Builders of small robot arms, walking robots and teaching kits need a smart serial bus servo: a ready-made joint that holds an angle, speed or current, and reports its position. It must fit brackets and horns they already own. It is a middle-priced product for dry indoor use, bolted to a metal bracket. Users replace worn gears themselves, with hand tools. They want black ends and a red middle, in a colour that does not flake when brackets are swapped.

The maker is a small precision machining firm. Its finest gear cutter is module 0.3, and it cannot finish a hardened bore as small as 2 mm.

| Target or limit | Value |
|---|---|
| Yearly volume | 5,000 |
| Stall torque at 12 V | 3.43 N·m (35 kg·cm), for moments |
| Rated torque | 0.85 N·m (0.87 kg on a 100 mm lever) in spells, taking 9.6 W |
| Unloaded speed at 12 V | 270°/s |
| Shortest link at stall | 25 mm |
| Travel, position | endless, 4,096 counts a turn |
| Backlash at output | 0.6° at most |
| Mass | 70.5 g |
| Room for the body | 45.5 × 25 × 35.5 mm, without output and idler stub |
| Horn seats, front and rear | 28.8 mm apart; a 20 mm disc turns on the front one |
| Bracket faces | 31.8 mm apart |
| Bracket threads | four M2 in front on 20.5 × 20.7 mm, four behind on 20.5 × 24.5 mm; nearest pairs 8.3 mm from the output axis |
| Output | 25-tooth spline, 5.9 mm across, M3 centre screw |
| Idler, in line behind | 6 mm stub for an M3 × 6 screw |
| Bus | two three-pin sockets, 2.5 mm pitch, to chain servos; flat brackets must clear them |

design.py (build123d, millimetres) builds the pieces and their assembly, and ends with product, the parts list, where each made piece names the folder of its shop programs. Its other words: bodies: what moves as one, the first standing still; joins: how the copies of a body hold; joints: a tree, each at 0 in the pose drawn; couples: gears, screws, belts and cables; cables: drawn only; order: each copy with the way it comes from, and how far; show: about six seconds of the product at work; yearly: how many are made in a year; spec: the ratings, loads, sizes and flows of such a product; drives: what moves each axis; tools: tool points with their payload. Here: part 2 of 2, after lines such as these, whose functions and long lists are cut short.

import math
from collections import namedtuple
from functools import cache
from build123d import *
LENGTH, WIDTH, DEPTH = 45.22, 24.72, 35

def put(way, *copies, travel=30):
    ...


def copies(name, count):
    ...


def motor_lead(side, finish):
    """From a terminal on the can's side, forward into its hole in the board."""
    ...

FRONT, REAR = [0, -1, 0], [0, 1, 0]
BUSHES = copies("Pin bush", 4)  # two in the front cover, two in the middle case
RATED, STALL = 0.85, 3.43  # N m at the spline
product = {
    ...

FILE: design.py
    # Rails: 12 V (9 to 12.6 V, 2.8 A at stall) comes in at either bus socket and passes on to the other; U3 makes 3.3 V, 30 mA.
    # The servo's own 12 V lies behind fuse F1, and suppressor D2 takes what the motor returns when it brakes or is turned back.
    # Motor: bridge Q1 to Q4 (5.8 A) with drivers U6 and U7, by the red and the black lead; shunt R9 measures its current.
    # Encoder U2, thermistor and lamp sit on the board.
    # There is no brake, fan or stop button: the host's stop cuts the 12 V. The bus ends at the sockets.
    "cables": [motor_lead(1, "red plastic"), motor_lead(-1, "black plastic")],
    "order": [
        {"put": ["Middle case-1"]},
        {"put": ["Rear bearing outer ring-1", "Rear bearing inner ring-1"], "from": FRONT, "travel": 20},
        *put(FRONT, *BUSHES[2:], *copies("Case dowel", 2)),
        {"group": "motor", "steps": [{"put": ["Motor stator-1", "Motor rotor-1"]}, *put(FRONT, "Motor pinion-1", travel=8)]},
        *put(REAR, "@motor"),
        *put(FRONT, *copies("Motor screw", 2)),
        {"group": "first gear", "steps": [{"put": ["First wheel-1"]}, *put(FRONT, "First pinion-1", travel=8)]},
        {"group": "second gear", "steps": [{"put": ["Second wheel-1"]}, *put(FRONT, "Second pinion-1", travel=8)]},
        {"group": "third gear", "steps": [{"put": ["Third wheel-1"]}, *put(REAR, "Third pinion-1", "Gear sleeve-1", travel=10)]},
        {"put": ["@first gear"], "path": [[0, 0, 3.3], [0, -20, 0]]},
        *put(FRONT, "Middle gear pin-1", "@second gear", "Output shaft-1", "@third gear"),
        {"group": "front cover", "steps": [{"put": ["Front cover-1"]}, *put(REAR, *BUSHES[:2], travel=12),
                                           {"put": ["Front bearing outer ring-1", "Front bearing inner ring-1"], "from": REAR, "travel": 12}]},
        *put(FRONT, "@front cover", *copies("Front screw", 4)),
        {"group": "magnet", "steps": [{"put": ["Magnet holder-1"]}, *put(REAR, "Encoder magnet-1", travel=8)]},
        {"group": "board", "steps": [{"put": ["Control board-1"]}, *put(REAR, *copies("Bus socket", 2), travel=8)]},
        *put(REAR, "@magnet", "@board", *copies("Board screw", 2), "Rear cover-1", *copies("Rear screw", 2), *copies("Lower rear screw", 2)),
    ],
    "show": [{"move": {"output": 90}, "seconds": 1}, {"move": {"output": -180}, "seconds": 1.5}, {"move": {"output": 180}, "seconds": 2, "steady": True},
             {"move": {"output": 0}, "seconds": 1.5}],
    # The watts are those of rated load, which is not a steady one: the heat leaves by case and bracket.
    # Servo loop, overload timer and the cut-out at 80 C are the controller's firmware, which is left out
    "spec": {"size": [WIDTH, None, LENGTH], "grams": 70.5, "volts": 12, "watts": 9.6,
             "loads": [{"joint": "output", "newton_metres": STALL}]},
}
